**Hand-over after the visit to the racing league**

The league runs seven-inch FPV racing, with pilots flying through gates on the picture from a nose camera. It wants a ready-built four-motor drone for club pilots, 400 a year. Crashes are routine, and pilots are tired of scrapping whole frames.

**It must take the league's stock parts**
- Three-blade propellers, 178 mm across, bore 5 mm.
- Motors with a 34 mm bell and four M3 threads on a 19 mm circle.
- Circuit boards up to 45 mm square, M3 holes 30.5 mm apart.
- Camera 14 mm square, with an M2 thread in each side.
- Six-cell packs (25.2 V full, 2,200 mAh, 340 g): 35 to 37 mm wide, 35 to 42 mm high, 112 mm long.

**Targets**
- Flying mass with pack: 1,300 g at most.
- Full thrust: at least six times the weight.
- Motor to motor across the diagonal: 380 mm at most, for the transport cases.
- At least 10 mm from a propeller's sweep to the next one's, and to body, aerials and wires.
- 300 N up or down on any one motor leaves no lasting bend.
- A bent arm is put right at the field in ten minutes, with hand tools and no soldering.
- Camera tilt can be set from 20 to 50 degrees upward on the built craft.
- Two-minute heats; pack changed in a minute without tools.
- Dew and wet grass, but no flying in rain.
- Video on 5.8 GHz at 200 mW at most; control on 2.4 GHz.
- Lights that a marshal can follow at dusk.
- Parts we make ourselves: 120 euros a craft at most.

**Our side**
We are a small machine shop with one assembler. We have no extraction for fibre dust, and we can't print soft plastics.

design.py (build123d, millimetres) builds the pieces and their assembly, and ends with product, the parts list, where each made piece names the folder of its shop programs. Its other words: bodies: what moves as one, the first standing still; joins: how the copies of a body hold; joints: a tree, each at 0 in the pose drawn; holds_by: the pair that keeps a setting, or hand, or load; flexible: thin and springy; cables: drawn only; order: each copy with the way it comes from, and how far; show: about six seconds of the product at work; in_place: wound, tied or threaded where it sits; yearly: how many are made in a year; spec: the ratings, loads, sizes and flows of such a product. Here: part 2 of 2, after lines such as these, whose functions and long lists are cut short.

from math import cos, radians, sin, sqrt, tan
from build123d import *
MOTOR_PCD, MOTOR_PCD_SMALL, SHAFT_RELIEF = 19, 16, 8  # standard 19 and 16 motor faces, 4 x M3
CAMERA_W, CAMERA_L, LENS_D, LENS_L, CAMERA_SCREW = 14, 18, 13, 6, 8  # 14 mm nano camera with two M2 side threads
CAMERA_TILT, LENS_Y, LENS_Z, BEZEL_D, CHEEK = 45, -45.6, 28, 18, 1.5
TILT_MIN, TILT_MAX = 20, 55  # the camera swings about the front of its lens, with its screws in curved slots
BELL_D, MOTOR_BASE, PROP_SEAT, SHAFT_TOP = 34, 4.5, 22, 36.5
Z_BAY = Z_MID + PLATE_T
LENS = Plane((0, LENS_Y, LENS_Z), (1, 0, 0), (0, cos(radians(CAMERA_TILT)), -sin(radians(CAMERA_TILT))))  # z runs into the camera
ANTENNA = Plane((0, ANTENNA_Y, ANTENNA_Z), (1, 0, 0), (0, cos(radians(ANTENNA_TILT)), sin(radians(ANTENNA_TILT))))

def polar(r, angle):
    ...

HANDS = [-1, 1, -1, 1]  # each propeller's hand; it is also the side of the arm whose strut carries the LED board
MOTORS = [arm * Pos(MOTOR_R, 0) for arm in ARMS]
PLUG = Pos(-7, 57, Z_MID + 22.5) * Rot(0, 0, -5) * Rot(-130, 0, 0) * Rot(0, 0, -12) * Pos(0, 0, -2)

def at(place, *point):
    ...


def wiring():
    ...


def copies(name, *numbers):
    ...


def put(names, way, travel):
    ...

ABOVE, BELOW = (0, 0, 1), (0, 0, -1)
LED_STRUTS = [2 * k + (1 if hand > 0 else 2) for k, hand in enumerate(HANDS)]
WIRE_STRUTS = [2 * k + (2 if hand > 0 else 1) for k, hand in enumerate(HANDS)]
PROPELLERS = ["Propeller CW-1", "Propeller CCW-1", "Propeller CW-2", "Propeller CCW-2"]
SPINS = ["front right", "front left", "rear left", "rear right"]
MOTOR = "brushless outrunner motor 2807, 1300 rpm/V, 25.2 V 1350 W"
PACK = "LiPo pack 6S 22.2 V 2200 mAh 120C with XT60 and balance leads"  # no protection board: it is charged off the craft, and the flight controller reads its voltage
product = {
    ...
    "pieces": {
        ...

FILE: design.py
        "Stack spacer": {"bought": "aluminium spacer M3 x 3", "material": "aluminium 6061-T6", "finish": "#c0281e anodised aluminium"},

        "Motor base": {"bought": MOTOR, "material": "aluminium 7075-T6", "finish": "#18181a anodised aluminium", "grams": 7,
                       "threads": [{"male": False, "d": 3, "pitch": 0.5, "from": [*polar(MOTOR_PCD / 2, a), 0], "to": [*polar(MOTOR_PCD / 2, a), MOTOR_BASE]} for a in range(45, 360, 90)]},
        "Motor stator": {"bought": MOTOR, "material": "copper", "finish": "#5a2412 paint", "grams": 25},  # enamelled windings on a laminated steel core
        "Motor ring": {"bought": MOTOR, "material": "steel", "finish": "black paint", "grams": 16},
        "Motor cap": {"bought": MOTOR, "material": "aluminium 7075-T6", "finish": "#c8231e anodised aluminium", "grams": 4},
        "Motor shaft": {"bought": MOTOR, "material": "steel", "finish": "blackened steel", "grams": 4,
                        "threads": [{"male": True, "d": 5, "pitch": 0.8, "from": [0, 0, PROP_SEAT + 4], "to": [0, 0, SHAFT_TOP]}]},
        "Speed controller": {"bought": "4-in-1 brushless speed controller module 60 A 25.2 V, 30.5 pattern", "material": "FR4", "finish": "#1c1c1c plastic", "grams": 16},
        "Video transmitter": {"bought": "video transmitter module 5.8 GHz 200 mW, 7 to 26 V, 30.5 pattern", "material": "FR4", "finish": "#1c1c1c plastic", "grams": 8},
        "Receiver": {"bought": "radio receiver module 2.4 GHz 5 V", "material": "FR4", "finish": "#1c1c1c plastic", "grams": 1},
        "Buzzer": {"bought": "active buzzer 5 V 30 mA with leads, 9 x 5.5", "material": "ABS", "finish": "black plastic", "grams": 1},
        "Capacitor": {"bought": "low-ESR electrolytic capacitor 1000 uF 35 V, 12.5 x 20", "material": "aluminium", "finish": "black plastic", "grams": 3},
        "Camera": {"bought": "FPV nano camera 14 mm 5 V", "material": "ABS", "finish": "#0c0c10 plastic", "grams": 4,  # glass lens and brass threads
                   "threads": [{"male": False, "d": 2, "pitch": 0.4, "from": [s * CAMERA_W / 2, 0, CAMERA_SCREW], "to": [s * 3.5, 0, CAMERA_SCREW]} for s in (-1, 1)]},
        "Video antenna": {"bought": "stub antenna 5.8 GHz with coax", "material": "PC", "finish": "#3c3d44 plastic", "grams": 2},
        "Aerial": {"bought": "T dipole aerial 2.4 GHz", "material": "copper", "finish": "black plastic", "grams": 0.5},
        "Aerial hub": {"bought": "T dipole aerial 2.4 GHz", "material": "PVC", "finish": "white plastic", "grams": 0.3},
        "Cable tie": {"bought": "cable tie 4.5 wide", "material": "PA6", "finish": "#e4e4dc plastic", "flexible": True},
        "Lead tie": {"bought": "cable tie 2.5 wide", "material": "PA6", "finish": "black plastic", "flexible": True},
        "Wire tape": {"bought": "PVC tape 18 wide", "material": "PVC", "finish": "#101012 plastic", "flexible": True},
        "Plug": {"bought": "XT60 plug with cap, 60 A", "material": "PA6", "finish": "#e8b020 plastic", "grams": 4},
        "Plug cap": {"bought": "XT60 plug with cap, 60 A", "material": "PA6", "finish": "#4a4c50 plastic", "grams": 1},
        "Pack plug": {"bought": "XT60 socket, 60 A", "material": "PA6", "finish": "#e8b020 plastic", "grams": 4},  # comes soldered to the pack's leads
        "Pack": {"bought": PACK, "material": "PVC", "finish": "#2c2a26 plastic", "grams": 340},  # six pouch cells in a PVC sleeve
        "Pack end": {"bought": PACK, "material": "foam", "finish": "#d8cca0 plastic", "grams": 1},
        "Balance plug": {"bought": PACK, "material": "PA6", "finish": "white plastic", "grams": 1},
        "Strap": {"bought": "hook-and-loop battery strap 20 x 250 with buckle", "material": "fabric", "finish": "black rubber", "flexible": True},
    },
    "bodies": {"frame": ["Bottom plate-1"], "camera": ["Camera-1", *copies("Camera screw", 1, 2)],
               **{f"rotor {n}": [f"Motor ring-{n}", f"Motor cap-{n}", f"Motor shaft-{n}", PROPELLERS[n - 1], f"Propeller lock nut-{n}"] for n in (1, 2, 3, 4)}},
    "joints": [*[{"name": name, "type": "hinge", "on": "frame", "moves": f"rotor {k + 1}", "at": list(MOTORS[k].position), "axis": [0, 0, HANDS[k]]} for k, name in enumerate(SPINS)],
               {"name": "camera tilt", "type": "hinge", "on": "frame", "moves": "camera", "at": [0, LENS_Y, Z_BAY + LENS_Z], "axis": [-1, 0, 0],
                "range": [TILT_MIN - CAMERA_TILT, TILT_MAX - CAMERA_TILT], "holds_by": ["Camera screw-1", "Camera mount-1"]}],
    "joins": [*[[nut, "Mid plate-1", "press"] for nut in copies("Press nut")],
              *[[sleeve, "Canopy-1", "press"] for sleeve in copies("Canopy sleeve")],
              ["Video antenna-1", "Antenna mount-1", "snap"],
              *[[part, "Top plate-1", "glue"] for part in ("Receiver-1", "Buzzer-1")],  # double-sided foam tape
              ["Capacitor-1", "Mid plate-1", "glue"],  # bedded in neutral silicone
              *[[f"LED board-{k + 1}", f"Strut-{n}", "glue"] for k, n in enumerate(LED_STRUTS)],  # double-sided tape
              *[[f"Wire tape-{2 * k + i}", f"Strut-{n}", "glue"] for k, n in enumerate(WIRE_STRUTS) for i in (1, 2)],  # wound round strut and motor wires, held by its own adhesive
              ["Cable tie-1", "Wire tape-3", "tie"],  # both cable ties lock by their ratchets
              ["Cable tie-1", "Aerial hub-1", "tie"],
              ["Lead tie-1", "Antenna mount-1", "tie"],
              ["Pack plug-1", "Plug-1", "press"],  # sprung pins grip in their sockets and pull apart by hand
              ["Grip pad-1", "Bottom plate-1", "glue"],
              *[["Strap-1", part, "tie"] for part in ("Pack-1", "Pack guard-1")]],
    "cables": list(wiring()),
    "order": [
        {"put": ["Bottom plate-1"]}, put(["Grip pad-1"], BELOW, 10),
        put(copies("Strut", 1, 3, 5, 7), ABOVE, 20), put(copies("Strut", 2, 4, 6, 8), ABOVE, 20),
        {"group": "mid plate", "steps": [{"put": ["Mid plate-1"]}, put(copies("Press nut"), ABOVE, 10), put(copies("Stack screw"), BELOW, 35), put(copies("Stack nut"), ABOVE, 35)]},
        put(["@mid plate"], ABOVE, 20),
        put(copies("Side bolt, thread lock") + copies("Standoff bolt, thread lock"), BELOW, 25),
        put(copies("Standoff"), ABOVE, 40),
        *[put([f"Motor {part}-{n}" for part in ("base", "stator", "ring", "cap", "shaft")], ABOVE, 20) for n in (1, 2, 3, 4)],
        put(copies("Motor screw, thread lock", *range(1, 17)), BELOW, 15),
        {"group": "speed controller", "steps": [{"put": ["Speed controller-1"]}, put(copies("Grommet"), ABOVE, 10)]},
        put(["@speed controller"], ABOVE, 45), put(["Capacitor-1"], ABOVE, 45),
        put(["Plug cap-1", "Plug-1"], ABOVE, 30),  # the plug hangs on its two soldered leads
        put(copies("Stack spacer"), ABOVE, 30),
        {"group": "flight controller", "steps": [{"put": ["Flight controller-1"]}, put(copies("Grommet", 5, 6, 7, 8), ABOVE, 10)]},
        put(["@flight controller"], ABOVE, 30),
        put(copies("Stack spacer", 5, 6, 7, 8), ABOVE, 30),
        put(["Video transmitter-1"], ABOVE, 20),
        put(copies("Stack lock nut"), ABOVE, 20),
        {"group": "nose", "steps": [{"put": ["Camera mount-1"]}, put(["Camera-1"], LENS.z_dir, 30), put(["Camera screw-1"], (-1, 0, 0), 20), put(["Camera screw-2"], (1, 0, 0), 20)]},
        put(["@nose"], ABOVE, 40), put(copies("O-ring", 1, 2), ABOVE, 5),
        put(copies("LED board"), ABOVE, 15),
        {"put": copies("Wire tape", *range(1, 9)), "in_place": "wound"},
        put(["Aerial hub-1", "Aerial-1"], ABOVE, 35),
        {"put": ["Cable tie-1"], "in_place": "tied"},
        {"group": "top", "steps": [{"put": ["Antenna mount-1"]}, put(["Video antenna-1"], ANTENNA.z_dir, 40), put(["Top plate-1"], (0, -1, 0), 25),
                                   put(["Fin nut-1", "Receiver-1", "Buzzer-1"], BELOW, 15), put(["Fin screw-1"], ABOVE, 20)]},
        put(["@top"], ABOVE, 35), {"put": ["Lead tie-1"], "in_place": "tied"},
        put(["Canopy-1"], ABOVE, 35), put(copies("Canopy sleeve"), ABOVE, 25), put(copies("Top screw"), ABOVE, 35),
        put(PROPELLERS, ABOVE, 20), put(copies("Propeller lock nut"), ABOVE, 15),
        put(["Pack guard-1"], BELOW, 55), {"put": ["Strap-1"], "in_place": "threaded"},
        put(["Pack-1", "Pack end-1", "Balance plug-1"], (0, 1, 0), 110),
        put(["Pack plug-1"], at(PLUG, 0, 0, 1) - PLUG.position, 15)],
    "show": [{"move": {"camera tilt": TILT_MIN - CAMERA_TILT}, "seconds": 0.7},
             {"light": True, "seconds": 0.8},
             {"move": {name: 360 for name in SPINS}, "seconds": 1.5},
             {"move": {name: 2520 for name in SPINS}, "seconds": 3, "steady": True}],
    "spec": {"volts": 25.2, "use": "outdoor", "grams": 1150, "rpm": 24000, "mates": [["Mid plate-1", "holes 30.5"]],
             "loads": [{"on": base, "newtons": 25, "way": [0, 0, 1]} for base in copies("Motor base")]},  # full throttle on a fresh pack
}
